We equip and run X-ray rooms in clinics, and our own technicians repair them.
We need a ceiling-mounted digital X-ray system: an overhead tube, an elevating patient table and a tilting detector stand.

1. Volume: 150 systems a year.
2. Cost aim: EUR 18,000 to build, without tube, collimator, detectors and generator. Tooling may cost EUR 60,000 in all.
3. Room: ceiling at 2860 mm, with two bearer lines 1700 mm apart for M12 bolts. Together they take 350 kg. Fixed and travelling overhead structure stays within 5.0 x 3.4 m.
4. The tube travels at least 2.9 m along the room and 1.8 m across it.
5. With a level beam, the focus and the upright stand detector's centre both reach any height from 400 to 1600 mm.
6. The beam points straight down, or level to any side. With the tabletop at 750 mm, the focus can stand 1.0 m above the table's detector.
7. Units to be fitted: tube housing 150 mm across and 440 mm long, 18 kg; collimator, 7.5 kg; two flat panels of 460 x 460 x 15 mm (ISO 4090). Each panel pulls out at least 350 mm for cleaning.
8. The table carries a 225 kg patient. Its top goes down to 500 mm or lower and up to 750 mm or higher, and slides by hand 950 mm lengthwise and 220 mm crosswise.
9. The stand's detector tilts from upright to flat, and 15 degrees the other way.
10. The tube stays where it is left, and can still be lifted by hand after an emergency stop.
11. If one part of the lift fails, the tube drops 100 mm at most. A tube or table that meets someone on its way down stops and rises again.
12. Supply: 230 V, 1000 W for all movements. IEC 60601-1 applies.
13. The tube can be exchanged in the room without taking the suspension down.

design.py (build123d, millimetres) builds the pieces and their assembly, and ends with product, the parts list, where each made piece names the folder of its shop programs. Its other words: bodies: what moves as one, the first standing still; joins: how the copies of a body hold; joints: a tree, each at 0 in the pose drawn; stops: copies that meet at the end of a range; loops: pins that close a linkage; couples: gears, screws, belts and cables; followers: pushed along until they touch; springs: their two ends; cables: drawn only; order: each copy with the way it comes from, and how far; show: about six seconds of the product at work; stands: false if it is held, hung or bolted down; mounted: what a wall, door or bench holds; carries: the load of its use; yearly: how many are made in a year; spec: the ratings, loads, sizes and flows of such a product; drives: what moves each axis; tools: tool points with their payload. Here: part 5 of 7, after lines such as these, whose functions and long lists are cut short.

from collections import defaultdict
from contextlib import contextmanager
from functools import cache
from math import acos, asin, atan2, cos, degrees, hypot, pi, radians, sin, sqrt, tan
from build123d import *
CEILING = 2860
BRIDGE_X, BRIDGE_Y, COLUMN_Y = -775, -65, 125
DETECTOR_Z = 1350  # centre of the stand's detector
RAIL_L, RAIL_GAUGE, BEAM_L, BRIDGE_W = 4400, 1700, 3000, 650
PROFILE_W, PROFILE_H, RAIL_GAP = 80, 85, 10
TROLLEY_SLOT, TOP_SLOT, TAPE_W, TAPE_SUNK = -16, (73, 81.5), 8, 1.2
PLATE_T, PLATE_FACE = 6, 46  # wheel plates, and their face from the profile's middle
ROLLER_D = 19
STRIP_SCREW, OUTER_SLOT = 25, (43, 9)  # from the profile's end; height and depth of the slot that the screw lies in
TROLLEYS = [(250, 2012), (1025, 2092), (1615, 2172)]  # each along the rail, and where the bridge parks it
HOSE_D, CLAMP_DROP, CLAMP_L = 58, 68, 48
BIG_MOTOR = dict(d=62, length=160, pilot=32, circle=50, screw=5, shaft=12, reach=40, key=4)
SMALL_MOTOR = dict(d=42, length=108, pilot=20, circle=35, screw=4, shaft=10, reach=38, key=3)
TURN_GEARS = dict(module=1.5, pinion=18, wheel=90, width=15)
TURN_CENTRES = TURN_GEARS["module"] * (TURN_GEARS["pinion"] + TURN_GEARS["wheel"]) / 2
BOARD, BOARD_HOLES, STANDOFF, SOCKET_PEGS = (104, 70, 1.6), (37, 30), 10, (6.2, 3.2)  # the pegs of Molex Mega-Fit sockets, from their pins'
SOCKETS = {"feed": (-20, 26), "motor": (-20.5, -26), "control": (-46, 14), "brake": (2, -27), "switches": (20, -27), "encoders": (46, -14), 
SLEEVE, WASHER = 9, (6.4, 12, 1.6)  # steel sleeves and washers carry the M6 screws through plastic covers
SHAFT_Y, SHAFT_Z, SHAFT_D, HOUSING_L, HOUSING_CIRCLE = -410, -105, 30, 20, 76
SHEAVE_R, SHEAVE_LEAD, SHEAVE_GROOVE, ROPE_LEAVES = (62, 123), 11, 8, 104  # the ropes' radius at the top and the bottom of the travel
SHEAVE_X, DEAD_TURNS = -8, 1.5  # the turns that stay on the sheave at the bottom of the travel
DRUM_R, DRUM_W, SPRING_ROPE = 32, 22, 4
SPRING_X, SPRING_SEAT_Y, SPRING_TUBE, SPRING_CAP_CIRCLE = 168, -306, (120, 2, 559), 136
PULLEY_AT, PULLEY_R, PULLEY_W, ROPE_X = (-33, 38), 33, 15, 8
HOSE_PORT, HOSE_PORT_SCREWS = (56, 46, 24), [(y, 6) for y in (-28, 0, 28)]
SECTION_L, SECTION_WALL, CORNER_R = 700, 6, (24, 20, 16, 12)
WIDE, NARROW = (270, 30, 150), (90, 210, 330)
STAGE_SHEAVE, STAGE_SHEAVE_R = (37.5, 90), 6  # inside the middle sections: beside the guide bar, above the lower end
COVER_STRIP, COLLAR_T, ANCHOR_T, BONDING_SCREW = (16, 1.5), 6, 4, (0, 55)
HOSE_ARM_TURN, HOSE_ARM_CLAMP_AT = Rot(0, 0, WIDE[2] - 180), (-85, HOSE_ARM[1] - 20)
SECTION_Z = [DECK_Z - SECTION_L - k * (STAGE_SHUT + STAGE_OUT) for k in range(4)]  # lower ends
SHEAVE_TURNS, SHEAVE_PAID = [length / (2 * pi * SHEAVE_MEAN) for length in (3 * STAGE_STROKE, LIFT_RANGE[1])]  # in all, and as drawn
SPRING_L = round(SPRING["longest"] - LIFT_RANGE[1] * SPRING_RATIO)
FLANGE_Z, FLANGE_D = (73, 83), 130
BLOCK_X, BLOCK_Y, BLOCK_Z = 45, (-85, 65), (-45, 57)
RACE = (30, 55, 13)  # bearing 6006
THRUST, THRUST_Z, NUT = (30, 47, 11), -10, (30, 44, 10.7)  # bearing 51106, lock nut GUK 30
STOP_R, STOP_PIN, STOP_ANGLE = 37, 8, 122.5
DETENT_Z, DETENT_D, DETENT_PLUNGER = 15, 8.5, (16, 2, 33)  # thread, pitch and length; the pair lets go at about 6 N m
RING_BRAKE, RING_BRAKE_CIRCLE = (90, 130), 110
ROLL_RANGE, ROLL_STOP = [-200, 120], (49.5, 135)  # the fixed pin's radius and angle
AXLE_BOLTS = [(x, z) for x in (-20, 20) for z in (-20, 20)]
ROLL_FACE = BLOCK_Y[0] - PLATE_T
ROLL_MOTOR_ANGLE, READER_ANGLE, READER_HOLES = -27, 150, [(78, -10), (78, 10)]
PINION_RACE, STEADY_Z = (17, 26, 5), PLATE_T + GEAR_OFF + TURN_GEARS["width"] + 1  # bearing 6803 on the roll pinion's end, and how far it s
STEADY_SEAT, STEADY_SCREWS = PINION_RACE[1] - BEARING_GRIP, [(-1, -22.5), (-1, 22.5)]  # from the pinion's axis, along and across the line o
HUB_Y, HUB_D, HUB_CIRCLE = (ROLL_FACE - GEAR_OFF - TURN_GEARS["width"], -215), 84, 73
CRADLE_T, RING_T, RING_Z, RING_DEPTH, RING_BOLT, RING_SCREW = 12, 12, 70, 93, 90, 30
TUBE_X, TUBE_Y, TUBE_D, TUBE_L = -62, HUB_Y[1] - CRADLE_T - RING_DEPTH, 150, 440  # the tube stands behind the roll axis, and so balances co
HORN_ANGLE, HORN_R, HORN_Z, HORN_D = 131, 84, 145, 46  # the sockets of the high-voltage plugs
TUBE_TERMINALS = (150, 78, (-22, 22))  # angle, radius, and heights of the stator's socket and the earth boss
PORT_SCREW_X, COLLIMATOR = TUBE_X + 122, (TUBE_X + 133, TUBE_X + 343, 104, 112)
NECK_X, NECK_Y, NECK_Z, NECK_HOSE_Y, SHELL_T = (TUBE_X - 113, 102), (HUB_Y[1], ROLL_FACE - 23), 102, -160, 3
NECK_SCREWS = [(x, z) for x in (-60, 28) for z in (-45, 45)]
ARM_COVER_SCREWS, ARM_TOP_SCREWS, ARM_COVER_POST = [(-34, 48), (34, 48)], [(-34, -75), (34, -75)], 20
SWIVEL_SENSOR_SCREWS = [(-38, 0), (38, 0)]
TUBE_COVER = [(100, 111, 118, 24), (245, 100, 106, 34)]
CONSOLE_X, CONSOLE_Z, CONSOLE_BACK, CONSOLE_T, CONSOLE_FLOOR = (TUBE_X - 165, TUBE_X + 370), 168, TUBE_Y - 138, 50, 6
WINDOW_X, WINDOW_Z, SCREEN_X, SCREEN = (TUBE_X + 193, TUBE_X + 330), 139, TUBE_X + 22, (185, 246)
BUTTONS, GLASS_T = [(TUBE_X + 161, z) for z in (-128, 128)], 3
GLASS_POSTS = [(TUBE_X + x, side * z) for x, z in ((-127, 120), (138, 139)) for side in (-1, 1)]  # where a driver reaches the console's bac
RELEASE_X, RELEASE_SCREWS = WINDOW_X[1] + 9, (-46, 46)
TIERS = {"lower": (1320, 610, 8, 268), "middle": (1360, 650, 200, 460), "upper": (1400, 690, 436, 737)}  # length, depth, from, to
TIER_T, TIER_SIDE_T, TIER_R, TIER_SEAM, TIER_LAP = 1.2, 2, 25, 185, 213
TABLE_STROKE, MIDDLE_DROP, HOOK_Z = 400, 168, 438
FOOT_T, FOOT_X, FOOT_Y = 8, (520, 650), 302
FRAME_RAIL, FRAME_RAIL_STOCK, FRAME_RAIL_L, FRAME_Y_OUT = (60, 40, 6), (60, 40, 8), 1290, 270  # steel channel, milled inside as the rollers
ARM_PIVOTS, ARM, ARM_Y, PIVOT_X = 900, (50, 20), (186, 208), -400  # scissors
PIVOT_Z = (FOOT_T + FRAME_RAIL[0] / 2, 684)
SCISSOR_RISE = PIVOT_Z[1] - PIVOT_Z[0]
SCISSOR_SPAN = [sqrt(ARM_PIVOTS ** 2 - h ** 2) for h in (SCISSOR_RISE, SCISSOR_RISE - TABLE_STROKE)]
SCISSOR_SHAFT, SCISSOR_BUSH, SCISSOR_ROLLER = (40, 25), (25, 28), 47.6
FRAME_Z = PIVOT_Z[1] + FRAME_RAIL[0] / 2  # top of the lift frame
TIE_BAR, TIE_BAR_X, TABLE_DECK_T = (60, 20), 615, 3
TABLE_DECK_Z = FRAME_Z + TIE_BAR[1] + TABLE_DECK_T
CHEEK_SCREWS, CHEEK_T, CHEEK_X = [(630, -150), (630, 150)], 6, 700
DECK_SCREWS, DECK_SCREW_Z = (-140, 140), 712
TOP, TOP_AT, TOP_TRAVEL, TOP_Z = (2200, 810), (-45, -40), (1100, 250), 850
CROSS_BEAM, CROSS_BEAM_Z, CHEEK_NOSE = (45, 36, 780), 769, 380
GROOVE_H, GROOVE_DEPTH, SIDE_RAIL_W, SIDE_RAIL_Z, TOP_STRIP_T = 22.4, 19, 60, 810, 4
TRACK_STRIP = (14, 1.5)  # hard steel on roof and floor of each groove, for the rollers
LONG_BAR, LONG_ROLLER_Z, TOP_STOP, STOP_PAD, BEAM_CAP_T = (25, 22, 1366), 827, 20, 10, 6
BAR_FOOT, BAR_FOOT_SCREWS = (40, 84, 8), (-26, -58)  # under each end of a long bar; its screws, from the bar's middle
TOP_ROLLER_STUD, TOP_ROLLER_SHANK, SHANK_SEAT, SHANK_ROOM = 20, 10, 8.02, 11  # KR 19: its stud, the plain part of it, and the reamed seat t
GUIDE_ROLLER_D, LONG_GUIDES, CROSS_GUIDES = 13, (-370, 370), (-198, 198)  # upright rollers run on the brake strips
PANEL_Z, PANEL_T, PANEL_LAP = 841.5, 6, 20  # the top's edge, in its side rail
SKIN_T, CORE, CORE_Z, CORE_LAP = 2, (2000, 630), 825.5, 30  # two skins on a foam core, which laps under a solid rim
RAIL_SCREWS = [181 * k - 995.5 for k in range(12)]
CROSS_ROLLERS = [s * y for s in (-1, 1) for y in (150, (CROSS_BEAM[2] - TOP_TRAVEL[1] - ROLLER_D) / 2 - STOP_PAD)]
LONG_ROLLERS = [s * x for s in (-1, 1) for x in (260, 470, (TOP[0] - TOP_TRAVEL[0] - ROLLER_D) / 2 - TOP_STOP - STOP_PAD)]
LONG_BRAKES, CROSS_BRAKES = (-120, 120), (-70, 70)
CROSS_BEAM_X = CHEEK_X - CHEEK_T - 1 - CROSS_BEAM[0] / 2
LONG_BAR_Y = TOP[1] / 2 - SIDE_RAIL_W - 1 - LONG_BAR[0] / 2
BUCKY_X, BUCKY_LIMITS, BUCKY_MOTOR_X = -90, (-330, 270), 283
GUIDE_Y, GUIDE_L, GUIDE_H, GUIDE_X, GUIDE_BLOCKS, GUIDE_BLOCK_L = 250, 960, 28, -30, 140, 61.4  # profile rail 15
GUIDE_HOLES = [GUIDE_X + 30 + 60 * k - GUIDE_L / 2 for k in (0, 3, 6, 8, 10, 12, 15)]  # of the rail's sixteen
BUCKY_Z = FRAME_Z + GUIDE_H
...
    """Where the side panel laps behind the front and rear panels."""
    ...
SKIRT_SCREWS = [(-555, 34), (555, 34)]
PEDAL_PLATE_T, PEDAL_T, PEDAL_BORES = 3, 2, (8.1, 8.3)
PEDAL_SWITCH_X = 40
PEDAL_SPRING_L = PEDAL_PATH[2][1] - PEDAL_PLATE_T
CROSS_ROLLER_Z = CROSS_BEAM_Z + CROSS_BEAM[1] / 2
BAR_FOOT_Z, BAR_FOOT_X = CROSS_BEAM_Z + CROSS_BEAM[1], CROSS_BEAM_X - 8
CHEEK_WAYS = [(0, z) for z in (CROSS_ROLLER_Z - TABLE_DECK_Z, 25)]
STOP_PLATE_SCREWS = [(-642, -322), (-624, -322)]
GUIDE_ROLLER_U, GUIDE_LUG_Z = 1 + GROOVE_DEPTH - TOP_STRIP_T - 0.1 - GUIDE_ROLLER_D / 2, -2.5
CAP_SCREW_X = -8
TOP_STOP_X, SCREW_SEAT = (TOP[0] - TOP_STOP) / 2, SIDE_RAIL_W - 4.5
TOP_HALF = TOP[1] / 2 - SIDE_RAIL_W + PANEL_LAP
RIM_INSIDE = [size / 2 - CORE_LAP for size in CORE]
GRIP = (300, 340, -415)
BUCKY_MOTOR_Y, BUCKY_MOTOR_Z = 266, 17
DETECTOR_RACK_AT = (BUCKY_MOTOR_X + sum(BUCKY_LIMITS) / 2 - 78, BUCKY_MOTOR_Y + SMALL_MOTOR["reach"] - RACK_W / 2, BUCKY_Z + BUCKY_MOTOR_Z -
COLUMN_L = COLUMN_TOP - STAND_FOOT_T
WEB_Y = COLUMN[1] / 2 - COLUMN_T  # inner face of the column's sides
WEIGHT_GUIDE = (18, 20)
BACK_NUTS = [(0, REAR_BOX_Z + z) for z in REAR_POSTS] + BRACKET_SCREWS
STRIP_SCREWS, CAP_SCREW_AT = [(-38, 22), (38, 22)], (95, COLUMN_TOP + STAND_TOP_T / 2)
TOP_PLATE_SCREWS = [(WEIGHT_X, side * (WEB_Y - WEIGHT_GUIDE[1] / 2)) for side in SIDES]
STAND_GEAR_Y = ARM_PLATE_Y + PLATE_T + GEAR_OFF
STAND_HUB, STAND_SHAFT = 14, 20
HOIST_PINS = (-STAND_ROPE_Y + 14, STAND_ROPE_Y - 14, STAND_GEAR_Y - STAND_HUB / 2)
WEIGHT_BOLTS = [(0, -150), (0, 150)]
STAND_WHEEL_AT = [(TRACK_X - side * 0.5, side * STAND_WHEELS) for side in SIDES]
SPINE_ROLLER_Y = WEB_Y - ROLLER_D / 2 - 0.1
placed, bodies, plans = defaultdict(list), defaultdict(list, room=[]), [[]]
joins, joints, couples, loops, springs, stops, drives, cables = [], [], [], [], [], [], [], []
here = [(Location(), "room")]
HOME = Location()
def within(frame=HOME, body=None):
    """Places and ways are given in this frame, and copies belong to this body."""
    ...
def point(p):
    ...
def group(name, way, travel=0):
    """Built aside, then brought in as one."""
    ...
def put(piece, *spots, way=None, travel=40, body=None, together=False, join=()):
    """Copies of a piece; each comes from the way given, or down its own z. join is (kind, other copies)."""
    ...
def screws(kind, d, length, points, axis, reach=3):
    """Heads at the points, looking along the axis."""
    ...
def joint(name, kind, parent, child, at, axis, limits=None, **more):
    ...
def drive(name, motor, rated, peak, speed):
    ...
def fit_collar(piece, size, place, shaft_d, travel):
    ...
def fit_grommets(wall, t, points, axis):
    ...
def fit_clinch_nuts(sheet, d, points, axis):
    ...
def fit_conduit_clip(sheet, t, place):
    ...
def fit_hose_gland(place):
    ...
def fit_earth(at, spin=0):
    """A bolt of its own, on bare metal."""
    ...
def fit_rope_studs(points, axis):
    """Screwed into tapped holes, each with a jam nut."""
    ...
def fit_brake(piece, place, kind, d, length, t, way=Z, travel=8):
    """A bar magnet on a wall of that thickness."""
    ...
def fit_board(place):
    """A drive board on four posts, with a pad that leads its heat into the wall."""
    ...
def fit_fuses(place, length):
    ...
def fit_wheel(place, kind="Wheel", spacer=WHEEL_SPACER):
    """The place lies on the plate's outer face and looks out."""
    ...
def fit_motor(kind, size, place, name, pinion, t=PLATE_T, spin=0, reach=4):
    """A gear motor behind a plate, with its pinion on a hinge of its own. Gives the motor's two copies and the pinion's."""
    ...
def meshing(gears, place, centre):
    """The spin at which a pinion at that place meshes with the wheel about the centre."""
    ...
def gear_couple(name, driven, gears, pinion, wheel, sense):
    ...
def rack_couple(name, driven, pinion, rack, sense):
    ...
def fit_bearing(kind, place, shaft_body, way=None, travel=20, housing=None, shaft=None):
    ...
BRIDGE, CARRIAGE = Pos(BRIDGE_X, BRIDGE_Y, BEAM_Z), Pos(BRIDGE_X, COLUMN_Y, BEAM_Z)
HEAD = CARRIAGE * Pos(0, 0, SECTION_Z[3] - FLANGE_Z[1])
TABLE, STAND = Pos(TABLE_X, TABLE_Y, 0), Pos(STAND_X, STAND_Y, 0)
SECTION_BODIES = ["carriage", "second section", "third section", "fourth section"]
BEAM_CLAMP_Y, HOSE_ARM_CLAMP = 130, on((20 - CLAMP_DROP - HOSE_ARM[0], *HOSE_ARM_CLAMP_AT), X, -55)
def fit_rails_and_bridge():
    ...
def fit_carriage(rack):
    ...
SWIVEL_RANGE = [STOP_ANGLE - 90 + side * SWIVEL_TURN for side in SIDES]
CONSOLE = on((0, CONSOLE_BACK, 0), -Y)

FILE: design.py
def fit_arm():
    with within(body="fourth section"):
        spindle = put("Swivel spindle", way=-Z)
        screws("Sunk", 6, 25, at_z(FLANGE_Z[0], section_screws(3)), -Z)
        hanging = put("Dowel 8x20", on((*polar(STOP_R, STOP_ANGLE), FLANGE_Z[1]), -Z), travel=15, join=("press", spindle))
    with group("arm", -Z, 120):
        arm = put("Arm block")
        fit_bearing("Head", Pos(0, 0, SWIVEL_BEARINGS[0]), "fourth section", housing=arm)
        put("Thrust housing washer", Pos(0, 0, THRUST_Z - THRUST[2] / 2), way=-Z, travel=50)
        put("Thrust shaft washer", Pos(0, 0, THRUST_Z - THRUST[2]), body="fourth section", together=True)
        fit_bearing("Head", Pos(0, 0, SWIVEL_BEARINGS[1]), "fourth section", way=-Z, travel=30, housing=arm)
        upright = put("Dowel 8x30", Pos(0, -STOP_R, BLOCK_Z[1] - 18), travel=22, join=("press", arm))
        put("Dowel 8x40", on(at_y(BLOCK_Y[0] + 22, [polar(*ROLL_STOP)])[0], -Y), travel=25, join=("press", arm))
        put("Swivel brake", Pos(0, 0, BLOCK_Z[1]))
        screws("Cap", 4, 16, at_z(BLOCK_Z[1] + 8, circle_of(RING_BRAKE_CIRCLE)), Z)
        put("Arm cover post", *[Pos(p) for p in at_z(BLOCK_Z[1], ARM_TOP_SCREWS)], travel=10)
        put("Arm top", Pos(0, 0, BLOCK_Z[1] + ARM_COVER_POST))
        screws("Button", 5, 8, at_z(BLOCK_Z[1] + ARM_COVER_POST + SHELL_T, ARM_TOP_SCREWS), Z)
        fit_board(on((ARM_BOARD[0], BLOCK_Y[1], ARM_BOARD[1]), Y))
    put("Shaft nut", on((0, 0, SWIVEL_BEARINGS[1]), -Z), body="fourth section", travel=20)
    for side in SIDES:
        put("Detent plunger", on((side * RACE[0] / 2, 0, DETENT_Z), -side * X), way=side * X)
    put("Swivel magnet", on((0, 0, SPINDLE_END), -Z), body="fourth section", travel=10, join=("glue", spindle))
    put("Swivel sensor", on((0, 0, BLOCK_Z[0]), -Z))
    screws("Button", 4, 20, at_z(BLOCK_Z[0] - 12, SWIVEL_SENSOR_SCREWS), -Z)
    joint("swivel", "hinge", "fourth section", "arm", (0, 0, 0), Z, SWIVEL_RANGE)  # turned by hand; its brake holds 30 N m
    stops.extend({"joint": "swivel", "at": round(v, 2), "between": [upright, hanging]} for v in SWIVEL_RANGE)
    with group("roll plate", -Y, 80):
        put("Roll plate", Pos(0, ROLL_FACE, 0))
        place = on((ROLL_MOTOR[0], BLOCK_Y[0], ROLL_MOTOR[1]), -Y)
        motor, pinion = fit_motor("Roll motor", SMALL_MOTOR, place * Rot(0, 0, ROLL_MOTOR_ANGLE), "roll pinion", "Turn pinion", spin=meshing(TURN_GEARS, place, (0, 0, 0)) - ROLL_MOTOR_ANGLE)
        put("Reader post", *[on(p, -Y) for p in at_y(ROLL_FACE, READER_AT)], travel=8)
    put("Roll axle", on((0, ROLL_FACE, 0), -Y))
    screws("Button", 8, 30, at_y(ROLL_FACE - 10, AXLE_BOLTS), -Y)
    with within(on((0, HUB_Y[0], 0), -Y), "head"):
        with group("hub", Z, 130):
            hub = put("Roll hub")
            fit_bearing("Head", HOME, "arm", way=-Z, housing=hub)
            fit_bearing("Head", Pos(0, 0, FRONT_BEARING), "arm", travel=30, housing=hub)
            gear = put("Roll gear", Pos(0, 0, -TURN_GEARS["width"]), way=-Z)
            screws("Sunk", 6, 25, at_z(-TURN_GEARS["width"], circle_of(HUB_CIRCLE)), -Z)
            put("Dowel 8x24", on((*ROLL_PIN, 12 - TURN_GEARS["width"]), -Z), travel=15, join=("press", gear))
            put("Roll encoder ring", Pos(0, 0, 8), travel=100, join=("glue", hub))
        put("Shaft nut", Pos(0, 0, FRONT_BEARING + RACE[2]), body="arm", travel=20)
    with within(place * Rot(0, 0, ROLL_MOTOR_ANGLE)):  # the bearing centres the steady before its screws are drawn tight
        put("Steady spacer", *[Pos(p) for p in at_z(PLATE_T, STEADY_SCREWS)])
        with within(Pos(0, 0, STEADY_Z)):
            with group("steady", Z, 20):
                fit_bearing("Pinion", HOME, "roll pinion", housing=put("Pinion steady"))
            put("Washer M6", *[Pos(p) for p in at_z(PLATE_T, STEADY_SCREWS)], travel=8)
            screws("Cap", 6, 45, at_z(PLATE_T + WASHER[2], STEADY_SCREWS), Z)
    put("Roll encoder reader", on((0, ROLL_FACE - READER_POST, 0), -Y, READER_ANGLE), way=-X)
    screws("Button", 4, 20, at_y(ROLL_FACE - READER_POST - 10, READER_AT), -Y)
    put("Arm cover post", *[on(p, -Z) for p in at_z(BLOCK_Z[0], ARM_COVER_SCREWS)], travel=10)
    put("Arm cover", way=Y, travel=300)
    screws("Button", 5, 12, at_z(ARM_COVER_LOW - 0.1, ARM_COVER_SCREWS), -Z)
    joint("roll", "hinge", "arm", "head", (0, HUB_Y[0], 0), -Y, ROLL_RANGE)
    gear_couple("roll pinion", "roll", TURN_GEARS, pinion, gear, 1)
    drive("roll", motor, 50, 100, 15)


def fit_head():
    with group("cradle", -Y, 130):
        put("Tube cradle", Pos(0, HUB_Y[1], 0))
        rear = put("Rear tube ring", *[Pos(TUBE_X, TUBE_Y, side * RING_Z) for side in SIDES], way=-Y)
        screws("Sunk", 6, 20, at_y(HUB_Y[1], RING_SCREWS), Y)
        put("Neck cover", way=Y)
        screws("Button", 4, 12, at_y(HUB_Y[1] + SHELL_T, NECK_SCREWS), Y)
        fit_hose_gland(NECK_INLET)
    screws("Cap", 6, 25, at_y(HUB_Y[1] - CRADLE_T, circle_of(HUB_CIRCLE)), -Y)
    with within(Pos(TUBE_X, TUBE_Y, 0)):
        with group("tube", -Y, 130):
            tube = put("X ray tube", join=("clamp", *rear))
            for side, horn in zip(SIDES, HORNS):
                put("High voltage plug", Plane(horn, -side * Z, outward(HORN_ANGLE)).location, travel=65)
            with within(Plane(TUBE_EARTH, Z, outward(TUBE_TERMINALS[0])).location):
                fit_earth((0, 0, 0), -90)
        for side in SIDES:
            put("Front tube ring", Pos(0, 0, side * RING_Z) * Rot(0, 0, 180), way=-Y, travel=100, join=("clamp", tube))
            screws("Cap", 6, 35, [(x, -RING_EAR, side * RING_Z) for x in about(RING_BOLT)], -Y)
        for side, piece in zip(SIDES, ("Lower tube cover", "Upper tube cover")):
            put("Tube cover post", on((0, -RING_DEPTH, side * RING_Z), -Y), travel=10)
            put(piece, way=side * Z, travel=240)
            put("Cover sleeve", on((0, SHELL_T - TUBE_COVER[0][2], side * RING_Z), -Y), travel=8)
            with within(on((0, -TUBE_COVER[0][2] - 0.1, side * RING_Z), -Y)):
                put("Washer M6", travel=8)
                screws("Button", 6, 12, [(0, 0, WASHER[2])], Z)
    put("Collimator", Pos(0, TUBE_Y, 0), way=X)
    for way in PORT_SCREWS:
        screws("Button", 6, 16, [Vector(PORT_SCREW_X, TUBE_Y, 0) + way * (PORT_D / 2 + 5)], way)
    put("Console spacer", *[on(p, -Y) for p in at_y(TUBE_Y - RING_DEPTH, RING_SCREWS)])
    with within(CONSOLE):
        put("Console frame")
        screws("Cap", 6, 60, at_z(CONSOLE_FLOOR, RING_SCREWS), Z)
        with within(Pos(0, 0, CONSOLE_T)), group("console front", Z, 50):
            glass = put("Console glass")
            put("Touchscreen", Pos(SCREEN_X, 0, 0), way=-Z, join=("glue", glass))
            put("Console button", *[Pos(*p, GLASS_T) for p in BUTTONS])
            put("Button nut", *[on((*p, 0), -Z) for p in BUTTONS])
            put("Glass post", *[on(p, -Z) for p in at_z(0, GLASS_POSTS)], join=("glue", glass))
        screws("Button", 4, 12, at_z(0, GLASS_POSTS), -Z)  # with the front off, the console, the covers and the tube come off in turn
        put("Release bar", Pos(RELEASE_X, 0, CONSOLE_T + GLASS_T))
        screws("Sunk", 3, 12, [(RELEASE_X, z, CONSOLE_T + GLASS_T + 4) for z in RELEASE_SCREWS], Z)


def fit_pan():
    pan = put("Detector pan")
    fit_clinch_nuts(pan, 4, at_z(BOX[2] - BOX_T, GRID_SCREWS), -Z)
    fit_grommets(pan, BOX_T, at_z(BOX_T, [PANEL_LEAD]), Z)
    put("Dock socket")
    screws("Button", 4, 8, at_z(0, DOCK_SOCKET_SCREWS), -Z)
    return pan


def fit_grid():
    with group("grid", Z, 30):
        grid = put("Grid", Pos(0, 0, BOX[2]))
        put("Exposure chamber", on((0, 0, BOX[2]), -Z), join=("glue", grid))
    put("Grid frame", Pos(0, 0, BOX[2] + GRID[2]))
    screws("Button", 4, 10, at_z(BOX[2] + GRID[2] + 1.5, GRID_SCREWS), Z)


@contextmanager
def drawer(name, front):
    """The drawer with its flat panel, its front and its slides, whose detents keep it shut; the front's screws are fitted inside this block."""
    box, wall = here[-1][1], BOX[0] / 2
    joint(name, "slide", box, name, (0, 0, RUNNER_SCREW_Z), -Y, [0, DRAWER_TRAVEL])
    with within(body=name), group("drawer", -Y, BOX[1] + 10):
        put("Drawer")
        for side in SIDES:
            place = Pos(side * (wall - BOX_T), 0, RUNNER_SCREW_Z) * Rot(0, 90 - 90 * side, 0)
            put("Drawer runner", place, way=side * X, body=box)
            put("Drawer slide", place, together=True)
            screws("Button", 4, 8, [(side * (DRAWER_HALF - BOX_T), y, RUNNER_SCREW_Z) for y in RUNNER_SCREWS], -side * X)
        put("Dock plug", way=-Z)
        screws("Button", 4, 8, at_z(DRAWER_Z + BOX_T, DOCK_PLUG_SCREWS), Z)
        put("Flat panel", Pos(0, 0, DRAWER_Z + BOX_T))
        screws("Button", 4, 8, at_z(DRAWER_Z, PANEL_SCREWS), -Z)
        put(front, way=-Y)
        yield
    for side in SIDES:
        screws("Button", 4, 6, [(side * wall, y, RUNNER_SCREW_Z) for y in RUNNER_SCREWS], side * X)


def fit_table_base():
    feet = put("Foot plate", HOME, Rot(0, 0, 180))
    rails = [put("Base rail", Pos(0, side * FRAME_Y_OUT, PIVOT_Z[0]) * Rot(90 + 90 * side, 0, 0), way=Z, join=("weld", *feet)) for side in SIDES]
    for (x, _), foot in zip(SKIRT_SCREWS, feet[::-1]):
        put("Skirt block", Pos(x, TIER_T - TIERS["lower"][1] / 2, 0), join=("weld", foot))
    lugs = put("Pedal lug", *[Pos(x, 0, 0) for x in PEDAL_LUGS], way=-Y, join=("weld", rails[0]))
    put("Pedal plate", way=-Y, travel=60, join=("weld", *lugs))
    put("Cable gland", Pos(*MAINS_AT, FOOT_T), travel=10)
    fit_earth((*TABLE_EARTH, FOOT_T))


def fit_pedals():
    for k, (x, width) in enumerate(PEDALS, 1):
        name = f"pedal {k}"
        with within(Pos(x, PEDAL_SPRING_Y, PEDAL_PLATE_T)):
            put("Dowel 8x20", Pos(0, 0, -PEDAL_PLATE_T), travel=8, join=("press", "Pedal plate-1"))
            springs.append({"copy": put("Pedal spring", travel=25), "from": ["room", point((0, 0, 0))], "to": [name, point((0, 0, PEDAL_SPRING_L))]})
            put("Pedal switch", Pos(PEDAL_SWITCH_X, 0, 0))
            screws("Button", 3, 8, [(PEDAL_SWITCH_X + 21, 0, 5)], Z)
        put("Wide pedal" if width > 250 else "Narrow pedal", Pos(x, 0, 0), body=name, way=[Z * 20, -Y * 10, Z * 50])
        joint(name, "hinge", "room", name, (x, *PEDAL_ROD), X, [0, PEDAL_TILT])
    put("Pedal rod", on((0, *PEDAL_ROD), X), travel=1050)
    screws("Set", 3, 10, [(x, PEDAL_ROD[0] - 14, PEDAL_ROD[1]) for x in PEDAL_LUGS], -Y)


def fit_scissors():
    """Outer arms from the base's pivot up to the rollers, inner arms from the lift frame's pivot down to the slider."""
    far, angle = PIVOT_X + SCISSOR_SPAN[0], degrees(asin(SCISSOR_RISE / ARM_PIVOTS))
    middle = ((PIVOT_X + far) / 2, sum(PIVOT_Z) / 2)
    shafts = {"middle": (middle, "inner arms"), "foot": ((PIVOT_X, PIVOT_Z[0]), "room"), "slider": ((far, PIVOT_Z[0]), "slider"), "head": ((PIVOT_X, PIVOT_Z[1]), "lift frame"), "roller": ((far, PIVOT_Z[1]), "outer arms")}
    along = lambda name, side, y: on((shafts[name][0][0], side * y, shafts[name][0][1]), side * Y)
    put("Scissor shaft", along("middle", 1, 0), body="inner arms")
    with group("actuator", -Z, 60):
        motor = [put("Actuator", Pos(PIVOT_X, 0, PIVOT_Z[0])), put("Actuator rod", Pos(far, 0, PIVOT_Z[0]), body="slider", together=True)]
        for name in ("foot", "slider"):
            with within(body=shafts[name][1]):
                put("Scissor shaft", along(name, 1, 0), travel=400)
                screws("Set", 8, 8, [(shafts[name][0][0], 0, PIVOT_Z[0] + SCISSOR_SHAFT[0] / 2 + 8)], Z)
    for name in ("head", "roller"):
        put("Scissor shaft", along(name, 1, 0), body=shafts[name][1], way=Z)
    for side in SIDES:
        for fixed, (body, y, lean, free) in enumerate((("inner arms", ARM_Y[0], angle, ("foot", "roller")), ("outer arms", ARM_Y[1], -angle, ("slider", "head")))):
            with within(Pos(middle[0], side * y, middle[1]) * Rot(0, lean, 0) * on(axis=side * Y), body):
                with group("scissor arm", Z, 70):
                    arm = put(body[:-1].capitalize())
                    put("Scissor bush", *[Pos(k * ARM_PIVOTS / 2, 0, 0) for k in (-1, 0, 1) if k != fixed], travel=25, join=("press", arm))
                screws("Set", 8, 12, [(fixed * ARM_PIVOTS / 2, SHAFT_SEAT / 2 + 12, ARM[1] / 2)], Y, 20)
            for name in free:
                put("Scissor spacer", along(name, side, ARM_Y[0] + 0.1 if body == "inner arms" else ARM_Y[1] - 1.7), body=shafts[name][1], travel=70)
            if body == "inner arms":
                put("Scissor washer", along("middle", side, ARM_Y[0] + ARM[1] + 0.1), body=body, travel=50)
        with within(body="inner arms"):
            fit_collar("Scissor collar", SCISSOR_COLLAR, along("middle", side, ROLLER_Y), SHAFT_SEAT, 25)
        for name, piece in (("foot", "Pivot block"), ("head", "Pivot block"), ("slider", "Scissor roller"), ("roller", "Scissor roller")):
            with within(along(name, side, ROLLER_Y), shafts[name][1]):
                put(piece, travel=25)
                if piece == "Pivot block":
                    screws("Set", 6, 10, [(0, SHAFT_SEAT / 2 + 10, PIVOT_SET)], Y)
    joint("table lift", "slide", "room", "lift frame", (0, 0, PIVOT_Z[1]), Z, [-TABLE_STROKE, 0])
    joint("outer arms", "hinge", "room", "outer arms", (PIVOT_X, 0, PIVOT_Z[0]), Y)
    joint("inner arms", "hinge", "lift frame", "inner arms", (PIVOT_X, 0, PIVOT_Z[1]), Y)
    joint("slider", "slide", "room", "slider", (far, 0, PIVOT_Z[0]), X, [0, SCISSOR_SPAN[1] - SCISSOR_SPAN[0]])
    loops.append({"between": ["outer arms", "inner arms"], "at": point((middle[0], 0, middle[1])), "axis": [0, 1, 0]})
    loops.append({"between": ["inner arms", "slider"], "at": point((far, 0, PIVOT_Z[0])), "axis": [0, 1, 0]})
    loops.append({"between": ["lift frame", "outer arms"], "type": "slot", "at": point((far, 0, PIVOT_Z[1])), "axis": [0, 1, 0], "along": [1, 0, 0]})
    drive("table lift", motor, 4200, 5500, 25)  # 15 kN through the scissors at their flattest; the speed is the mean of the stroke


def fit_guide_roller(place, wall):
    """The place lies on the wall, at the height of the groove's middle, with +y into the groove."""
    with within(place * Pos(0, 0, GUIDE_LUG_Z)):
        put("Guide lug", way=Y, join=("weld", wall))
        put("Guide roller", Pos(0, GUIDE_ROLLER_U, 0), travel=8)

def fit_tracks(piece, place, beam):
    """The place lies in the mouth of a groove, level with the rollers' axes, with +y into it."""
    with within(place):
        for z in (ROLLER_D / 2, ROLLER_D / 2 + TRACK_STRIP[1] - GROOVE_H):
            put(piece, Pos(0, TRACK_STRIP[0] / 2 + 0.5, z), way=-Y, travel=20, join=("glue", beam))


def fit_lift_frame():
    with group("lift frame", X, 1100):
        rails = [put(piece, Pos(0, side * FRAME_Y_OUT, PIVOT_Z[1]) * Rot(90 + 90 * side, 0, 0), way=Z) for side, piece in zip(SIDES, ("Front lift rail", "Rear lift rail"))]
        put("Tie bar", *[Pos(side * TIE_BAR_X, 0, FRAME_Z) * Rot(0, 0, 90 - 90 * side) for side in SIDES], join=("weld", *rails))
        put("Rack block", *[Pos(DETECTOR_RACK_AT[0] + x, 0, 0) for x in RACK_BLOCKS], way=Y, join=("weld", rails[1]))
        with within(Pos(0, 0, FRAME_Z)):
            with group("cable tray", -Z, 80):
                tray = put("Cable tray")
                fit_grommets(tray, TRAY_T, at_z(0, TRAY_INLETS), Z)
                fit_conduit_clip(tray, TRAY_T, Pos(TRAY_CLIP))
            screws("Button", 5, 10, at_z(-TRAY_T, TRAY_BOLTS), -Z)
    for side in SIDES:
        screws("Cap", 8, 20, [(x, side * FRAME_Y_OUT, PIVOT_Z[1]) for x in PIVOT_BOLTS], side * Y)
        put("Guide rail", Pos(GUIDE_X, side * GUIDE_Y, FRAME_Z))
        for x in SIDES:
            put("Guide block", Pos(BUCKY_X + x * GUIDE_BLOCKS, side * GUIDE_Y, FRAME_Z), body="table detector", together=True)
        screws("Cap", 4, 14, [(x, side * GUIDE_Y, FRAME_Z + 9.7) for x in GUIDE_HOLES], Z)  # these tips and the stops' end 1.6 short of the rollers' track
        ends = [(x, side * (GUIDE_Y - BUCKY_STOP_Y)) for x in BUCKY_STOPS]
        put("Washer M6", *[Pos(p) for p in at_z(FRAME_Z, ends)], travel=20)
        screws("Cap", 6, 6, at_z(FRAME_Z + WASHER[2], ends), Z, 40)
    rack = put("Detector rack", Pos(DETECTOR_RACK_AT))
    screws("Cap", 4, 20, [(DETECTOR_RACK_AT[0] + x, DETECTOR_RACK_AT[1], FRAME_Z) for x in RACK_BLOCKS], -Z)
    with within(Pos(0, 0, TABLE_DECK_Z)):
        with group("deck", Z, 80):
            deck = put("Table deck")
            fit_grommets(deck, TABLE_DECK_T, [(x, TOP_WAY[1], 0) for x in about(TOP_WAY[0])], Z)
            fit_clinch_nuts(deck, 4, at_z(-TABLE_DECK_T, STOP_PLATE_SCREWS + RACK_GUARD_SCREWS), -Z)
            for side in SIDES:
                fit_clinch_nuts(deck, 5, [(side * (tier_side_x("upper") - TIER_SIDE_T - TABLE_DECK_T), y, DECK_SCREW_Z - TABLE_DECK_Z) for y in DECK_SCREWS], -side * X)
        with group("stop button", Z, 50):
            put("Stop plate")
            place = on((STOP_BUTTON[0], -TIERS["upper"][1] / 2, STOP_BUTTON[1] - TABLE_DECK_Z), -Y)
            put("Stop button", place)
            put("Stop button nut", place * on((0, 0, -2), -Z))
        screws("Button", 4, 8, at_z(2, STOP_PLATE_SCREWS), Z)
        for spin in (0, 180):
            with within(Rot(0, 0, spin)):
                with group("cheek", Z, 40):
                    cheek = put("End cheek")
                    for y in CROSS_GUIDES:
                        fit_guide_roller(Pos(CHEEK_X - CHEEK_T, y, CROSS_ROLLER_Z - TABLE_DECK_Z) * Rot(0, 0, 90), cheek)
                screws("Cap", 8, 20, at_z(CHEEK_T, CHEEK_SCREWS), Z)
                fit_grommets(cheek, CHEEK_T, at_x(CHEEK_X, CHEEK_WAYS), X)
                put("Top roller", *[on((CHEEK_X - CHEEK_T, y, CROSS_ROLLER_Z - TABLE_DECK_Z), -X) for y in CROSS_ROLLERS], way=[-X * (TOP_ROLLER_STUD + 30), Z * 80])
                put("Roller spacer", *[on((CHEEK_X, y, CROSS_ROLLER_Z - TABLE_DECK_Z), X) for y in CROSS_ROLLERS], travel=16)
                put("Hex nut M8", *[on((CHEEK_X - CHEEK_T + SHANK_ROOM, y, CROSS_ROLLER_Z - TABLE_DECK_Z), X) for y in CROSS_ROLLERS], travel=12)
                for y in CROSS_BRAKES:
                    fit_brake("Top brake", on((CHEEK_X - CHEEK_T, y, CROSS_ROLLER_Z - TABLE_DECK_Z), -X), "Sunk", 4, 12, CHEEK_T, way=[Z * 30, -Y * 80])
    return rack


def fit_table_detector(rack):
    name, half = "table detector", BOX[0] / 2
    with within(Pos(BUCKY_X, 0, BUCKY_Z), name):
        with group("detector box", Z, 100):
            pan = fit_pan()
            fit_clinch_nuts(pan, 4, [(half - BOX_T, y, SIDE_SCREW_Z + 12) for ys in SIDE_SCREWS.values() for y in ys], -X)
            fit_conduit_clip(pan, BOX_T, on((*PAN_CLIP, 0), -Z))
            handle = put("Detector handle", way=X)
            screws("Button", 4, 12, [(half + 8, y, SIDE_SCREW_Z + 12) for y in SIDE_SCREWS["handle"]], X)
            put("Handle switch", on(((GRIP[0] + GRIP[1]) / 2, GRIP[2], SIDE_SCREW_Z + 7), -Y), join=("glue", handle))
            put("Detector motor bracket", way=X)
            screws("Button", 4, 8, [(half + 4, y, SIDE_SCREW_Z + 12) for y in SIDE_SCREWS["motor"]], X)
            motor, pinion = fit_motor("Detector motor", SMALL_MOTOR, on((BUCKY_MOTOR_X + 2, BUCKY_MOTOR_Y, BUCKY_MOTOR_Z), Y), "detector pinion", "Detector pinion", t=4)
        screws("Button", 4, 8, at_z(BOX_T, BLOCK_SCREWS), Z)
        with drawer("table drawer", "Table fascia"):
            screws("Button", 4, 12, at_y(DRAWER_FRONT + BOX_T, FASCIA_SCREWS), Y)
        fit_grid()
        joint(name, "slide", "lift frame", name, (0, 0, 0), X, [v - BUCKY_X for v in BUCKY_LIMITS])
    with within(Pos(0, 0, TABLE_DECK_Z), "lift frame"):
        put("Rack guard", way=Y, travel=80)
        screws("Button", 4, 8, at_z(RACK_GUARD_T, RACK_GUARD_SCREWS), Z)
    rack_couple("detector pinion", name, pinion, rack, 1)
    drive(name, motor, 150, 300, 75)


def fit_shrouds():
    for tier, body in (("lower", "room"), ("middle", "middle tier"), ("upper", "lift frame")):
        (length, depth, low, high), sides = TIERS[tier], []
        for spin in (0, 180):
            with within(Rot(0, 0, spin), body):
                with group("side panel", X, 60):
                    sides.append(panel := put(f"{tier.title()} side panel"))
                    fit_clinch_nuts(panel, 4, at_x(tier_side_x(tier) - TIER_SIDE_T, tier_screws(tier)), -X)
                    if tier == "middle":
                        put("Tier hanger", Pos(0, 0, HOOK_Z), join=("weld", panel))
                    if tier == "lower":
                        put("Glide pad", *[on((tier_side_x(tier), y, high - 18), X) for y in (-100, 100)], travel=10, join=("glue", panel))
                if tier == "lower":
                    screws("Button", 5, 10, at_z(low + TIER_SIDE_T, LOWER_SCREWS), Z, 270)
                if tier == "upper":
                    screws("Button", 5, 8, [(tier_side_x(tier), y, DECK_SCREW_Z) for y in DECK_SCREWS], X)
        for spin, lower in ((0, "Lower front panel"), (180, "Lower rear panel")):
            with within(Rot(0, 0, spin), body):
                panel = put(lower if tier == "lower" else f"{tier.title()} panel", way=[Z * 40, -Y * 200] if tier == "lower" else -Y, travel=200)
                for side in SIDES:
                    screws("Button", 4, 6, at_x(side * length / 2, [p for p in tier_screws(tier) if p[0] < 0]), side * X)
                if tier != "lower":
                    put("Safety edge" if tier == "upper" else "Middle safety edge", way=[-Z * 15, -Y * 400], join=("glue", panel, *sides))
                if tier == "lower":
                    put("Glide pad", *[on((x, -depth / 2, high - 18), -Y) for x in (-520, 520)], travel=10, join=("glue", panel))
        if tier == "lower":
            screws("Button", 4, 10, at_y(-depth / 2, SKIRT_SCREWS), -Y)
    # The middle tier hangs on the upper one until it lands on the lower.
    joint("middle tier", "slide", "room", "middle tier", (0, 0, HOOK_Z), Z, [-MIDDLE_DROP, 0])


def fit_top():
    with within(Pos(0, TOP_AT[1], 0), "floating frame"):
        for spin in (0, 180):
            with within(Rot(0, 0, spin) * Pos(CROSS_BEAM_X, 0, CROSS_BEAM_Z)):
                with group("cross beam", -X, 30):
                    beam = put("Cross beam")
                    put("Cross brake strip", on((CROSS_BEAM[0] / 2 - GROOVE_DEPTH, 0, CROSS_BEAM[1] / 2), X), travel=25, join=("glue", beam))
                    fit_tracks("Cross track", Pos(CROSS_BEAM[0] / 2, 0, CROSS_BEAM[1] / 2) * Rot(0, 0, 90), beam)
                for side in SIDES:
                    with within(on((0, side * CROSS_BEAM[2] / 2, CROSS_BEAM[1] / 2), side * Y)):
                        with group("beam cap", Z, 20):
                            cap = put("Cross beam cap")
                            put("Stop pad", on((CROSS_BEAM[0] / 2 - 7, 0, 0), -Z, 90), travel=10, join=("glue", cap))
                        screws("Button", 8, 20, [(CAP_SCREW_X, 0, BEAM_CAP_T)], Z)
        for spin in (0, 180):
            with within(Rot(0, 0, spin) * Pos(0, LONG_BAR_Y, 0)):
                with group("long bar", Z, 40):
                    bar = put("Long bar", Pos(0, 0, BAR_FOOT_Z + BAR_FOOT[2]))
                    put("Bar foot", *[Pos(x, 0, BAR_FOOT_Z) for x in about(BAR_FOOT_X)], way=-Z, join=("weld", bar))
                    for x in LONG_GUIDES:
                        fit_guide_roller(Pos(x, LONG_BAR[0] / 2, LONG_ROLLER_Z), bar)
                screws("Button", 8, 20, [(x, y, BAR_FOOT_Z + BAR_FOOT[2]) for x in about(BAR_FOOT_X) for y in BAR_FOOT_SCREWS], Z)
                put("Top roller", *[on((x, LONG_BAR[0] / 2, LONG_ROLLER_Z), Y) for x in LONG_ROLLERS], travel=TOP_ROLLER_STUD + 3)
                for x in LONG_BRAKES:
                    fit_brake("Top brake", on((x, LONG_BAR[0] / 2, LONG_ROLLER_Z), Y), "Button", 4, 30, LONG_BAR[0])
    rails = [Pos(*TOP_AT, LONG_ROLLER_Z) * Rot(0, 0, spin) * Pos(0, TOP[1] / 2 - SIDE_RAIL_W, 0) for spin in (0, 180)]
    with within(body="tabletop"):
        with group("tabletop", X, TOP[0]):
            with within(Pos(*TOP_AT, 0)):
                under = put("Under skin", Pos(0, 0, CORE_Z - SKIN_T))
                core = put("Top core", Pos(0, 0, CORE_Z), join=("glue", under))
                ends = put("Top end", *[Pos(x, 0, PANEL_Z) for x in about((TOP[0] / 2 + RIM_INSIDE[0]) / 2)], join=("glue", core))
                tongues = put("Top tongue", *[Pos(0, y, PANEL_Z) for y in about((TOP_HALF + RIM_INSIDE[1]) / 2)], join=("glue", core, *ends))
                panel = put("Top panel", Pos(0, 0, PANEL_Z + PANEL_T - SKIN_T), join=("glue", core, *ends, *tongues))
            for frame, tongue in zip(rails, tongues[::-1]):
                with within(frame):
                    with group("side rail", Y, 40):
                        rail = put("Side rail", join=("glue", panel, tongue))
                        put("Long brake strip", on((0, GROOVE_DEPTH, 0), -Y), travel=25)
                        screws("Button", 4, 40, [(x, SCREW_SEAT, 0) for x in RAIL_SCREWS], Y)
                        fit_tracks("Long track", HOME, rail)
        for frame in rails:
            with within(frame):
                for side in SIDES:
                    with group("top stop", side * X, 35):
                        stop = put("Top stop", on((side * TOP_STOP_X, GROOVE_DEPTH, 0), -Y))
                        put("Stop pad", on((side * (TOP[0] / 2 - TOP_STOP), 7.5, 0), -side * X, 90), travel=10, join=("glue", stop))
                    screws("Button", 6, 50, [(side * TOP_STOP_X, SCREW_SEAT, 0)], Y)
    joint("top crosswise", "slide", "lift frame", "floating frame", (0, 0, CROSS_ROLLER_Z), Y, [v - TOP_AT[1] for v in about(TOP_TRAVEL[1] / 2)])
    joint("top lengthwise", "slide", "floating frame", "tabletop", (0, TOP_AT[1], LONG_ROLLER_Z), X, [v - TOP_AT[0] for v in about(TOP_TRAVEL[0] / 2)])


def fit_table():
    with within(TABLE):
        with group("base frame", Z, 20):
            fit_table_base()
        with group("scissors", Vector(1, 0, 0), 1150):
            fit_scissors()
        for side in SIDES:
            screws("Cap", 8, 20, [(x, side * FRAME_Y_OUT, PIVOT_Z[0]) for x in PIVOT_BOLTS], side * Y)
            screws("Cap", 6, 20, [(x, side * FRAME_Y_OUT, PIVOT_Z[0]) for x in SLIDER_STOPS], side * Y)
        for piece, centre, spots in (("Power supply", SUPPLY_AT, SUPPLY_SCREWS), ("Contactor", CONTACTOR_AT, CONTACTOR_SCREWS)):
            with within(Pos(*centre, FOOT_T)):
                put(piece)
                screws("Button", 4, 10, at_z(2, spots), Z, 90)
        for centre in TABLE_BOARDS:
            fit_board(Pos(*centre, FOOT_T))
        fit_fuses(Pos(*TABLE_FUSES, FOOT_T), 10)
        for spin in (0, 180):
            with within(Rot(0, 0, spin) * Pos(0, 0, FOOT_T)):
                put("Box post", *[Pos(p) for p in HOOD_POSTS], travel=10)
                put("Drip hood", Pos(0, 0, BOX_POST))
                screws("Button", 5, 8, at_z(BOX_POST + 1.5, HOOD_POSTS), Z)
        fit_pedals()
        with within(body="lift frame"):
            rack = fit_lift_frame()
        fit_table_detector(rack)
        fit_shrouds()
        fit_top()


def fit_geared_shaft(name, size, pinion, centre, angle, plates):
    """A motor and two flanged bearings in a pair of plates; gives the motor and its pinion."""
    for side, plate in zip(SIDES, plates):
        fit_bearing("Stand", on((centre[0], side * (ARM_PLATE_Y + PLATE_T - 7), centre[1]), side * Y), name, housing=plate, travel=12)
    x, z = polar(TURN_CENTRES, angle, centre)
    place, socket_turn = on((x, ARM_PLATE_Y, z), Y), 0 if name == "hoist" else -90
    spin = meshing(TURN_GEARS, place, (centre[0], 0, centre[1])) - socket_turn
    return fit_motor(f"{name.title()} motor", size, place * Rot(0, 0, socket_turn), f"{name} pinion", pinion, spin=spin, reach=100)


def pin_gear(shaft):
    """In the frame of the shaft, whose z is the stand's y."""
    fit_collar("Stand collar", STAND_COLLAR, on((0, 0, -ARM_PLATE_Y - PLATE_T - 2), -Z), STAND_SHAFT, 110)
    gear = put("Stand gear", Pos(0, 0, STAND_GEAR_Y), travel=110)
    put("Spring pin 6x30", on((-15, 0, STAND_GEAR_Y - STAND_HUB / 2), X), way=-X, travel=35, join=("press", gear, shaft))
    return gear


STAND_CARRIAGE, ROPE_BAR_Z = Pos(0, 0, DETECTOR_Z), 90
WEIGHT_Z = STAND_FOOT_T + 24 + WEIGHT[1] / 2 + STAND_LIMITS[1] - DETECTOR_Z
HOUSING_FRAME = Plane((TILT_AT[0] - LUG_REACH - 3, 0, DETECTOR_Z), Z, -X).location


def fit_column():
    foot, walls = put("Stand foot"), []
    for side in SIDES:
        with group("column side", Z, 20):
            wall = put("Column side", Pos(0, 0, STAND_FOOT_T + COLUMN_L / 2) * Rot(90 - 90 * side, 0, 0), join=("weld", foot))
            fit_clinch_nuts(wall, 5, at_x(COLUMN[0] - COLUMN_T, [p for p in REAR_SCREWS if p[0] * side > 0]), -X)
            put("Stand track", Pos(TRACK_X, side * WEB_Y, STAND_FOOT_T + COLUMN_L / 2) * Rot(0, 0, 90 + 90 * side) * Rot(0, 90, 0), way=-side * Y, join=("weld", wall))
            put("Weight guide", Pos(WEIGHT_X, side * (WEB_Y - WEIGHT_GUIDE[1] / 2), STAND_FOOT_T), way=-side * Y, join=("weld", wall))
            walls.append(wall)
    put("Cable divider", travel=COLUMN_TOP, join=("weld", *walls))
    put("Strip block", way=-X, join=("weld", foot))


def fit_stand_carriage():
    with within(STAND_CARRIAGE, "stand carriage"), group("stand carriage", Z, COLUMN_TOP - DETECTOR_Z + 280):
        spine = put("Carriage spine", Pos(SPINE_X, 0, 0))
        arms = [put(piece, Pos(0, y, 0), way=-X, join=("weld", spine)) for piece, y in (("Stand arm", -ARM_PLATE_Y - PLATE_T), ("Stand motor arm", ARM_PLATE_Y))]
        put("Rope bar", Pos(HOIST_AT[0] - HOIST_R, 0, ROPE_BAR_Z), travel=90, join=("weld", *arms))
        for side in SIDES:
            for x, z in STAND_WHEEL_AT:
                fit_wheel(on((x, side * (ARM_PLATE_Y + PLATE_T), z), side * Y), "Stand wheel", STAND_SPACER)
            put("Track roller", *[on((SPINE_X + PLATE_T, side * SPINE_ROLLER_Y, z), X) for z in SPINE_ROLLERS], travel=8)
        fit_rope_studs([(HOIST_AT[0] - HOIST_R, y, ROPE_BAR_Z + 10) for y in about(STAND_ROPE_Y)], Z)
        put("Wire end", Pos(HEIGHT_WIRE_X, 0, ROPE_BAR_Z + 10), travel=12)
        motor, pinion = fit_geared_shaft("tilt", BIG_MOTOR, "Tilt pinion", TILT_AT, TILT_MOTOR_ANGLE, arms)
        with within(on((TILT_AT[0], 0, TILT_AT[1]), Y), "tilt"):
            shaft = put("Tilt shaft", travel=240)
            gear = pin_gear(shaft)
        joint("tilt", "hinge", "stand carriage", "tilt", (TILT_AT[0], 0, TILT_AT[1]), Y, TILT_RANGE)
    gear_couple("tilt pinion", "tilt", TURN_GEARS, pinion, gear, 1)
    drive("tilt", motor, 75, 120, 15)
    joint("stand lift", "slide", "room", "stand carriage", (TRACK_X, 0, DETECTOR_Z), Z, [v - DETECTOR_Z for v in STAND_LIMITS])
    return shaft


def fit_hoist():
    with within(on((WEIGHT_X - 1.5 * WEIGHT[2], 0, WEIGHT_Z), X), "counterweight"), group("counterweight", Y, COLUMN_TOP - WEIGHT_Z + 240):
        for k, piece in enumerate(("Rear weight", "Middle weight", "Front weight")):
            put(piece, Pos(0, 0, (2 - k) * WEIGHT[2]), way=-Z)
        screws("Sunk", 8, 60, at_z(0, WEIGHT_BOLTS), -Z)
        fit_rope_studs([(x, WEIGHT[1] / 2, 1.5 * WEIGHT[2]) for x in about(STAND_ROPE_Y)], Y)
    put("Front strip", travel=COLUMN_TOP + 20)
    screws("Button", 4, 10, at_x(0, STRIP_SCREWS), -X)
    with group("hoist", Z, 110):
        top = put("Column top", Pos(0, 0, COLUMN_TOP))
        plates = [put(piece, Pos(HOIST_AT[0], y, HOIST_AT[1]), join=("weld", top)) for piece, y in (("Hoist plate", -ARM_PLATE_Y - PLATE_T), ("Hoist motor plate", ARM_PLATE_Y))]
        put("Buffer", on((*STAND_BUFFER, COLUMN_TOP), -Z), travel=10)
        motor, pinion = fit_geared_shaft("hoist", SMALL_MOTOR, "Turn pinion", HOIST_AT, HOIST_MOTOR_ANGLE, plates)
        with within(on((HOIST_AT[0], 0, HOIST_AT[1]), Y), "hoist"):
            pulleys = put("Hoist pulley", *[on((0, 0, side * STAND_ROPE_Y), side * Z) for side in SIDES], way=-X, travel=160)
            shaft = put("Hoist shaft", travel=200)
            for pulley, z in zip(pulleys, HOIST_PINS):
                put("Spring pin 6x30", on((-15, 0, z), X), travel=35, join=("press", pulley, shaft))
            gear = pin_gear(shaft)
        with within(Pos(0, 0, COLUMN_TOP + STAND_TOP_T)):
            put("Height sensor", way=[Z * 10, -X * 60])
            screws("Button", 4, 10, at_z(3, HEIGHT_SENSOR_SCREWS), Z)
    screws("Cap", 8, 20, at_z(COLUMN_TOP + STAND_TOP_T, TOP_PLATE_SCREWS), Z)
    screws("Button", 4, 10, [(0, y, CAP_SCREW_AT[1]) for y, _ in STRIP_SCREWS], -X)
    joint("hoist", "hinge", "room", "hoist", (HOIST_AT[0], 0, HOIST_AT[1]), Y)
    joint("counterweight", "slide", "room", "counterweight", (WEIGHT_X, 0, WEIGHT_Z), Z, [DETECTOR_Z - v for v in STAND_LIMITS[::-1]])
    couples.append({"follows": "hoist", "drive": "stand lift", "ratio": round(degrees(1 / HOIST_R), 4), "cable": True})
    couples.append({"follows": "counterweight", "drive": "stand lift", "ratio": -1, "cable": True})
    gear_couple("hoist pinion", "hoist", TURN_GEARS, pinion, gear, 1)
    drive("stand lift", motor, 450, 650, 70)  # upward, the peak is what the ropes' grooves grip; downward they slip at 250 N, which spares a knee


def fit_stand_covers():
    back = COLUMN[0] + 3
    with group("column back", X, 40):
        fit_clinch_nuts(put("Column back", Pos(COLUMN[0], 0, 0)), 5, at_x(COLUMN[0], BACK_NUTS), -X)
    screws("Button", 5, 8, at_x(back, REAR_SCREWS), X)
    cap = put("Stand cap", travel=170)
    for side in SIDES:
        screws("Button", 4, 8, [(CAP_SCREW_AT[0] + 40 * (side > 0), side * (COLUMN[1] / 2 + 1.5), CAP_SCREW_AT[1])], side * Y)
    put("Stand lid", Pos(0, 0, STAND_H - LID_T), join=("glue", cap))
    put("Wall bracket", Pos(back, 0, 0), way=X)
    screws("Button", 5, 8, at_x(back + 3, BRACKET_SCREWS), X)
    with within(Pos(back, 0, REAR_BOX_Z)):
        for y, z in STAND_BOARDS:
            fit_board(on((0, y, z), X))
        put("Box post", *[on((0, 0, z), X) for z in REAR_POSTS], travel=10)
        with group("rear box", X, 140):
            box = put("Rear box")
            for side in SIDES:
                lid = put("Rear box lid", on((0, 0, side * REAR_BOX[2] / 2), side * Z), join=("weld", box))
                fit_grommets(lid, 2, [(LID_HOLE[0], y, side * (REAR_BOX[2] / 2 + 2)) for y in about(LID_HOLE[1])], side * Z)
        screws("Button", 5, 8, [(REAR_BOX[0], 0, z) for z in REAR_POSTS], X)
    with within(on((REMOTE_AT[0], -REAR_BOX[1] / 2, REMOTE_AT[1]), -Y)):
        holder = put("Remote holder", join=("glue", box))
        put("Remote", Pos(0, 0, 3), way=Y, travel=70, join=("rests", holder))


def fit_stand_housing(shaft):
    with within(STAND_CARRIAGE, "stand carriage"):
        put("Arm band", way=-X, travel=320)
        for side in SIDES:
            screws("Button", 3, 8, [(x, y * (ARM_PLATE_Y + PLATE_T / 2), side * ARM_HALF_H) for x in BAND_SCREWS for y in SIDES], side * Z)
            put("Arm post", *[on(p, side * Y) for p in at_y(side * (ARM_PLATE_Y + PLATE_T), ARM_POSTS)], travel=60)
            wall = put("Arm side", Pos(0, side * (COLUMN[1] / 2 - 1) - 1, 0), way=side * Y, travel=60)
            fit_grommets(wall, 2, at_y(side * COLUMN[1] / 2, [ARM_HOLE]), side * Y)
            screws("Button", 5, 8, at_y(side * COLUMN[1] / 2, ARM_POSTS), side * Y)
            with within(on((TILT_AT[0], side * (LUG_Y + LUG_T / 2) + LUG_T / 2, TILT_AT[1]), -Y), "tilt"):
                lug = put("Tilt lug", way=-side * Z)
                put("Spring pin 6x40", on((0, -20, LUG_T / 2), Y), travel=45, join=("press", lug, shaft))
    with within(HOUSING_FRAME, "tilt"):
        with group("housing back", Z, 30):
            put("Housing back")
            put("Stand handle", on((0, -280, HANDLE_Z), -Y))
            screws("Button", 8, 16, [(side * HANDLE[0] / 2, -277, HANDLE_Z) for side in SIDES], Y)
        with group("detector box", Z, 30):
            fit_pan()
        screws("Button", 6, 16, at_z(BOX_T, LUG_SCREWS), Z)
        with drawer("stand drawer", "Stand fascia"):
            put("Drawer handle", on((0, DRAWER_FRONT - 2, FASCIA_SCREWS[0][1]), -Y))
            screws("Button", 4, 12, at_y(DRAWER_FRONT + BOX_T, FASCIA_SCREWS), Y)
        fit_grid()
        with group("housing cover", Z, 100):
            cover = put("Housing cover")
            put("Cover block", *[Pos(p) for p in COVER_BLOCKS], way=-Z, travel=90, join=("glue", cover))
        screws("Button", 4, 12, at_z(-3, COVER_BLOCKS), -Z)


def fit_stand():
    with within(STAND):
        with group("column", Z, 20):
            fit_column()
        put("Buffer", Pos(*STAND_BUFFER, STAND_FOOT_T), way=[Z * 10, -Y * STAND_BUFFER[1], X * 200])  # from the back, under the divider
        shaft = fit_stand_carriage()
        fit_hoist()
        fit_stand_covers()
        fit_earth((*STAND_EARTH, STAND_FOOT_T), 90)
        fit_stand_housing(shaft)


fit_carriage(fit_rails_and_bridge())
with within(HEAD, "arm"):
    fit_arm()
with within(HEAD, "head"):
    fit_head()
fit_table()
fit_stand()


# ---- Ropes, hoses and wiring

def run(body, frame, *points):
    return [(body, (frame * Pos(p)).position) for p in points]


def lay(d, finish, through):
    cables.append({"d": d, "finish": finish, "through": [[body, [round(v, 1) for v in p], [round(v, 3) for v in way.normalized()]] for body, p, way in through]})


def drape(d, finish, spots):
    """A smooth curve through the spots."""
    legs = [(b - a).normalized() for (_, a), (_, b) in zip(spots, spots[1:])]
    lay(d, finish, [(*spot, before + after) for spot, before, after in zip(spots, legs[:1] + legs, legs + legs[-1:])])


def lead(d, spots, finish="black rubber"):
    """Straight from spot to spot, with a bend of four diameters at each."""
    legs = [b - a for (_, a), (_, b) in zip(spots, spots[1:])]
    through = [(*spots[0], legs[0])]
    for (body, p), before, after in zip(spots[1:], legs, legs[1:]):
        back = min(4 * d, 0.48 * before.length, 0.48 * after.length)
        through += [(body, p - before.normalized() * back, before), (body, p + after.normalized() * back, after)]
    lay(d, finish, through + [(*spots[-1], legs[-1])])

def bow_round(body, frame, place, r, angles):
    """Points on a sheave, which the rope passes clockwise; place turns (u, v) into a point."""
    return [(*run(body, frame, place(*polar(r, a)))[0], Vector(place(*polar(1, a - 90))) - Vector(place(0, 0))) for a in angles]


def lay_ropes():
    """Ropes are drawn from where they leave sheave or drum; the turns on these and the swaged sleeves at their ends are left out"""
    r, _, along = spiral(SHEAVE_PAID)
    for side, hand in zip(SIDES, ("left", "right")):
        x, y = side * 1.7, side * STAND_ROPE_Y  # main and safety ropes
        pulley = lambda u, v: (x, PULLEY_AT[0] + u, PULLEY_AT[1] + v)
        lay(3, "steel", bow_round("sheave", CARRIAGE, lambda u, v: (SHEAVE_X + along + x - 0.7, SHAFT_Y + u, SHAFT_Z + v), r, [ROPE_LEAVES]) + bow_round("rope pulley", CARRIAGE, pulley, PULLEY_R, [ROPE_LEAVES])
            + bow_round("carriage", CARRIAGE, pulley, PULLEY_R, [68, 34, 0]) + [(*run("fourth section", CARRIAGE, (side * ROPE_X, 0, SECTION_Z[3] + SECTION_L + ANCHOR_T + 40))[0], -Z)])
        pulley = lambda u, v: (HOIST_AT[0] + u, y, HOIST_AT[1] + v)
        lay(3, "steel", [(*run("stand carriage", STAND, (HOIST_AT[0] - HOIST_R, y, DETECTOR_Z + ROPE_BAR_Z + 50))[0], Z)] + bow_round("room", STAND, pulley, HOIST_R, [180, 150, 120]) + bow_round("hoist", STAND, pulley, HOIST_R, [90])
            + bow_round("room", STAND, pulley, HOIST_R, [60, 30, 0]) + [(*run("counterweight", STAND, (WEIGHT_X, y, WEIGHT_Z + WEIGHT[1] / 2 + 40))[0], -Z)])
        x = side * SPRING_X
        pulley = lambda u, v: (x, SPRING_SEAT_Y + SPRING_L + PLUNGER_PIN + u, SHAFT_Z + v)
        lay(SPRING_ROPE, "steel", [(*run("carriage", CARRIAGE, (x, SPRING_SEAT_Y + 74, SHAFT_Z + LOOP_R))[0], Y), *bow_round(f"{hand} plunger", CARRIAGE, pulley, LOOP_R, [90, 45, 0, -45, -90]),
                                   (*run("sheave", CARRIAGE, (x, SHAFT_Y, SHAFT_Z - DRUM_R))[0], -Y)])
    for k in (1, 2):  # each middle section hangs in a loop between its neighbours, so all extend alike: braided HMPE cord of 2 kN, which bears the small sheave
        (along, z), r = STAGE_SHEAVE, STAGE_SHEAVE_R
        place = lambda u, v: face_place(k, WIDE[1], along + u, SECTION_Z[k] + z + v, -SECTION_WALL - 6)
        end = lambda n, u: run(SECTION_BODIES[n], CARRIAGE, place(u, SECTION_Z[n] + SECTION_L - SECTION_Z[k] - z))[0]
        lay(1.2, "white plastic", [(*end(k - 1, r), -Z), *bow_round(SECTION_BODIES[k], CARRIAGE, place, r, [0, -90, -180]), (*end(k + 1, -r), Z)])


def hose_runs():
    """The festoon from the last trolley to the carriage, and the drop from the carriage to the head; its upper loop of 1450 spans 1260 at the bottom of the lift."""
    y, z = RAIL_GAUGE / 2 - TROLLEY_SLOT, CEILING - PROFILE_H - CLAMP_DROP
    trolley = lambda k: run(f"trolley {k}", Pos(TROLLEYS[k - 1][0], y, z), (24, 0, 0), (-24, 0, 0))
    festoon = (trolley(3) + run("trolley 3", HOME, (1470, y, 2640), (1395, y, 2420)) + run("trolley 2", HOME, (1345, y, 2170), (1275, y, 2400), (1175, y, 2640)) + trolley(2)
               + run("trolley 2", HOME, (900, y, 2610), (835, y, 2350)) + run("trolley 1", HOME, (690, y, 2190), (570, y, 2300), (470, y, 2590)) + trolley(1)
               + run("trolley 1", HOME, (120, y - 30, 2570)) + run("bridge", BRIDGE, (815, 800, -350), (700, 700, -130), (480, 480, -10))
               + run("bridge", BRIDGE * Pos(BRIDGE_W / 2 + CLAMP_DROP - 20, BEAM_CLAMP_Y - BRIDGE_Y, OUTER_SLOT[0]), (0, 24, 0), (0, -24, 0))
               + run("bridge", CARRIAGE, (385, -135, -180), (385, -110, -565)) + run("carriage", CARRIAGE, (385, 30, -745), (385, 165, -565), (380, 160, -280))
               + run("carriage", CARRIAGE * port_place(1), (0, 0, 55), (0, 0, HOSE_PORT[2] - 2)))
    clamp = CARRIAGE * Pos(0, 0, SECTION_Z[2] - COLLAR_T) * HOSE_ARM_TURN * HOSE_ARM_CLAMP
    drop = (run("carriage", CARRIAGE * port_place(-1), (0, 0, HOSE_PORT[2] - 2), (0, 0, 50)) + run("carriage", CARRIAGE, (-325, 220, -310), (-295, 395, -575))
            + run("second section", CARRIAGE, (-290, 490, -775), (-175, 455, -900)) + run("third section", CARRIAGE, (-120, 310, -815), (-135, 115, -690))
            + run("third section", clamp, (0, 24, 0), (0, -24, 0)) + run("third section", CARRIAGE, (-200, -80, -865), (-205, -115, -1050))
            + run("fourth section", CARRIAGE, (-260, -135, -1260), (-325, -155, -1520), (-290, -190, -1610))
            + run("head", HEAD, (-250, -212, -240), (-245, -195, -80), (NECK_X[0] - 26, NECK_HOSE_Y, 0), (NECK_X[0] + 3, NECK_HOSE_Y, 0)))
    return festoon, drop


EARTH = "#9bc531 plastic"


def at_copy(copy, *points):
    piece, number = copy.rsplit("-", 1)
    return run(next(body for body, members in bodies.items() if copy in members), placed[piece][int(number) - 1], *points)


def socket(board, name, high=26):
    return at_copy(f"Drive board-{board}", (*SOCKETS[name], BOARD[2]), (*SOCKETS[name], high))


def fork(board, first, second, high, finish="black rubber"):
    """A cable's end that parts between two plugs."""
    lead(4, socket(board, second, high) + socket(board, first, high)[1:], finish)
    return socket(board, first, high)
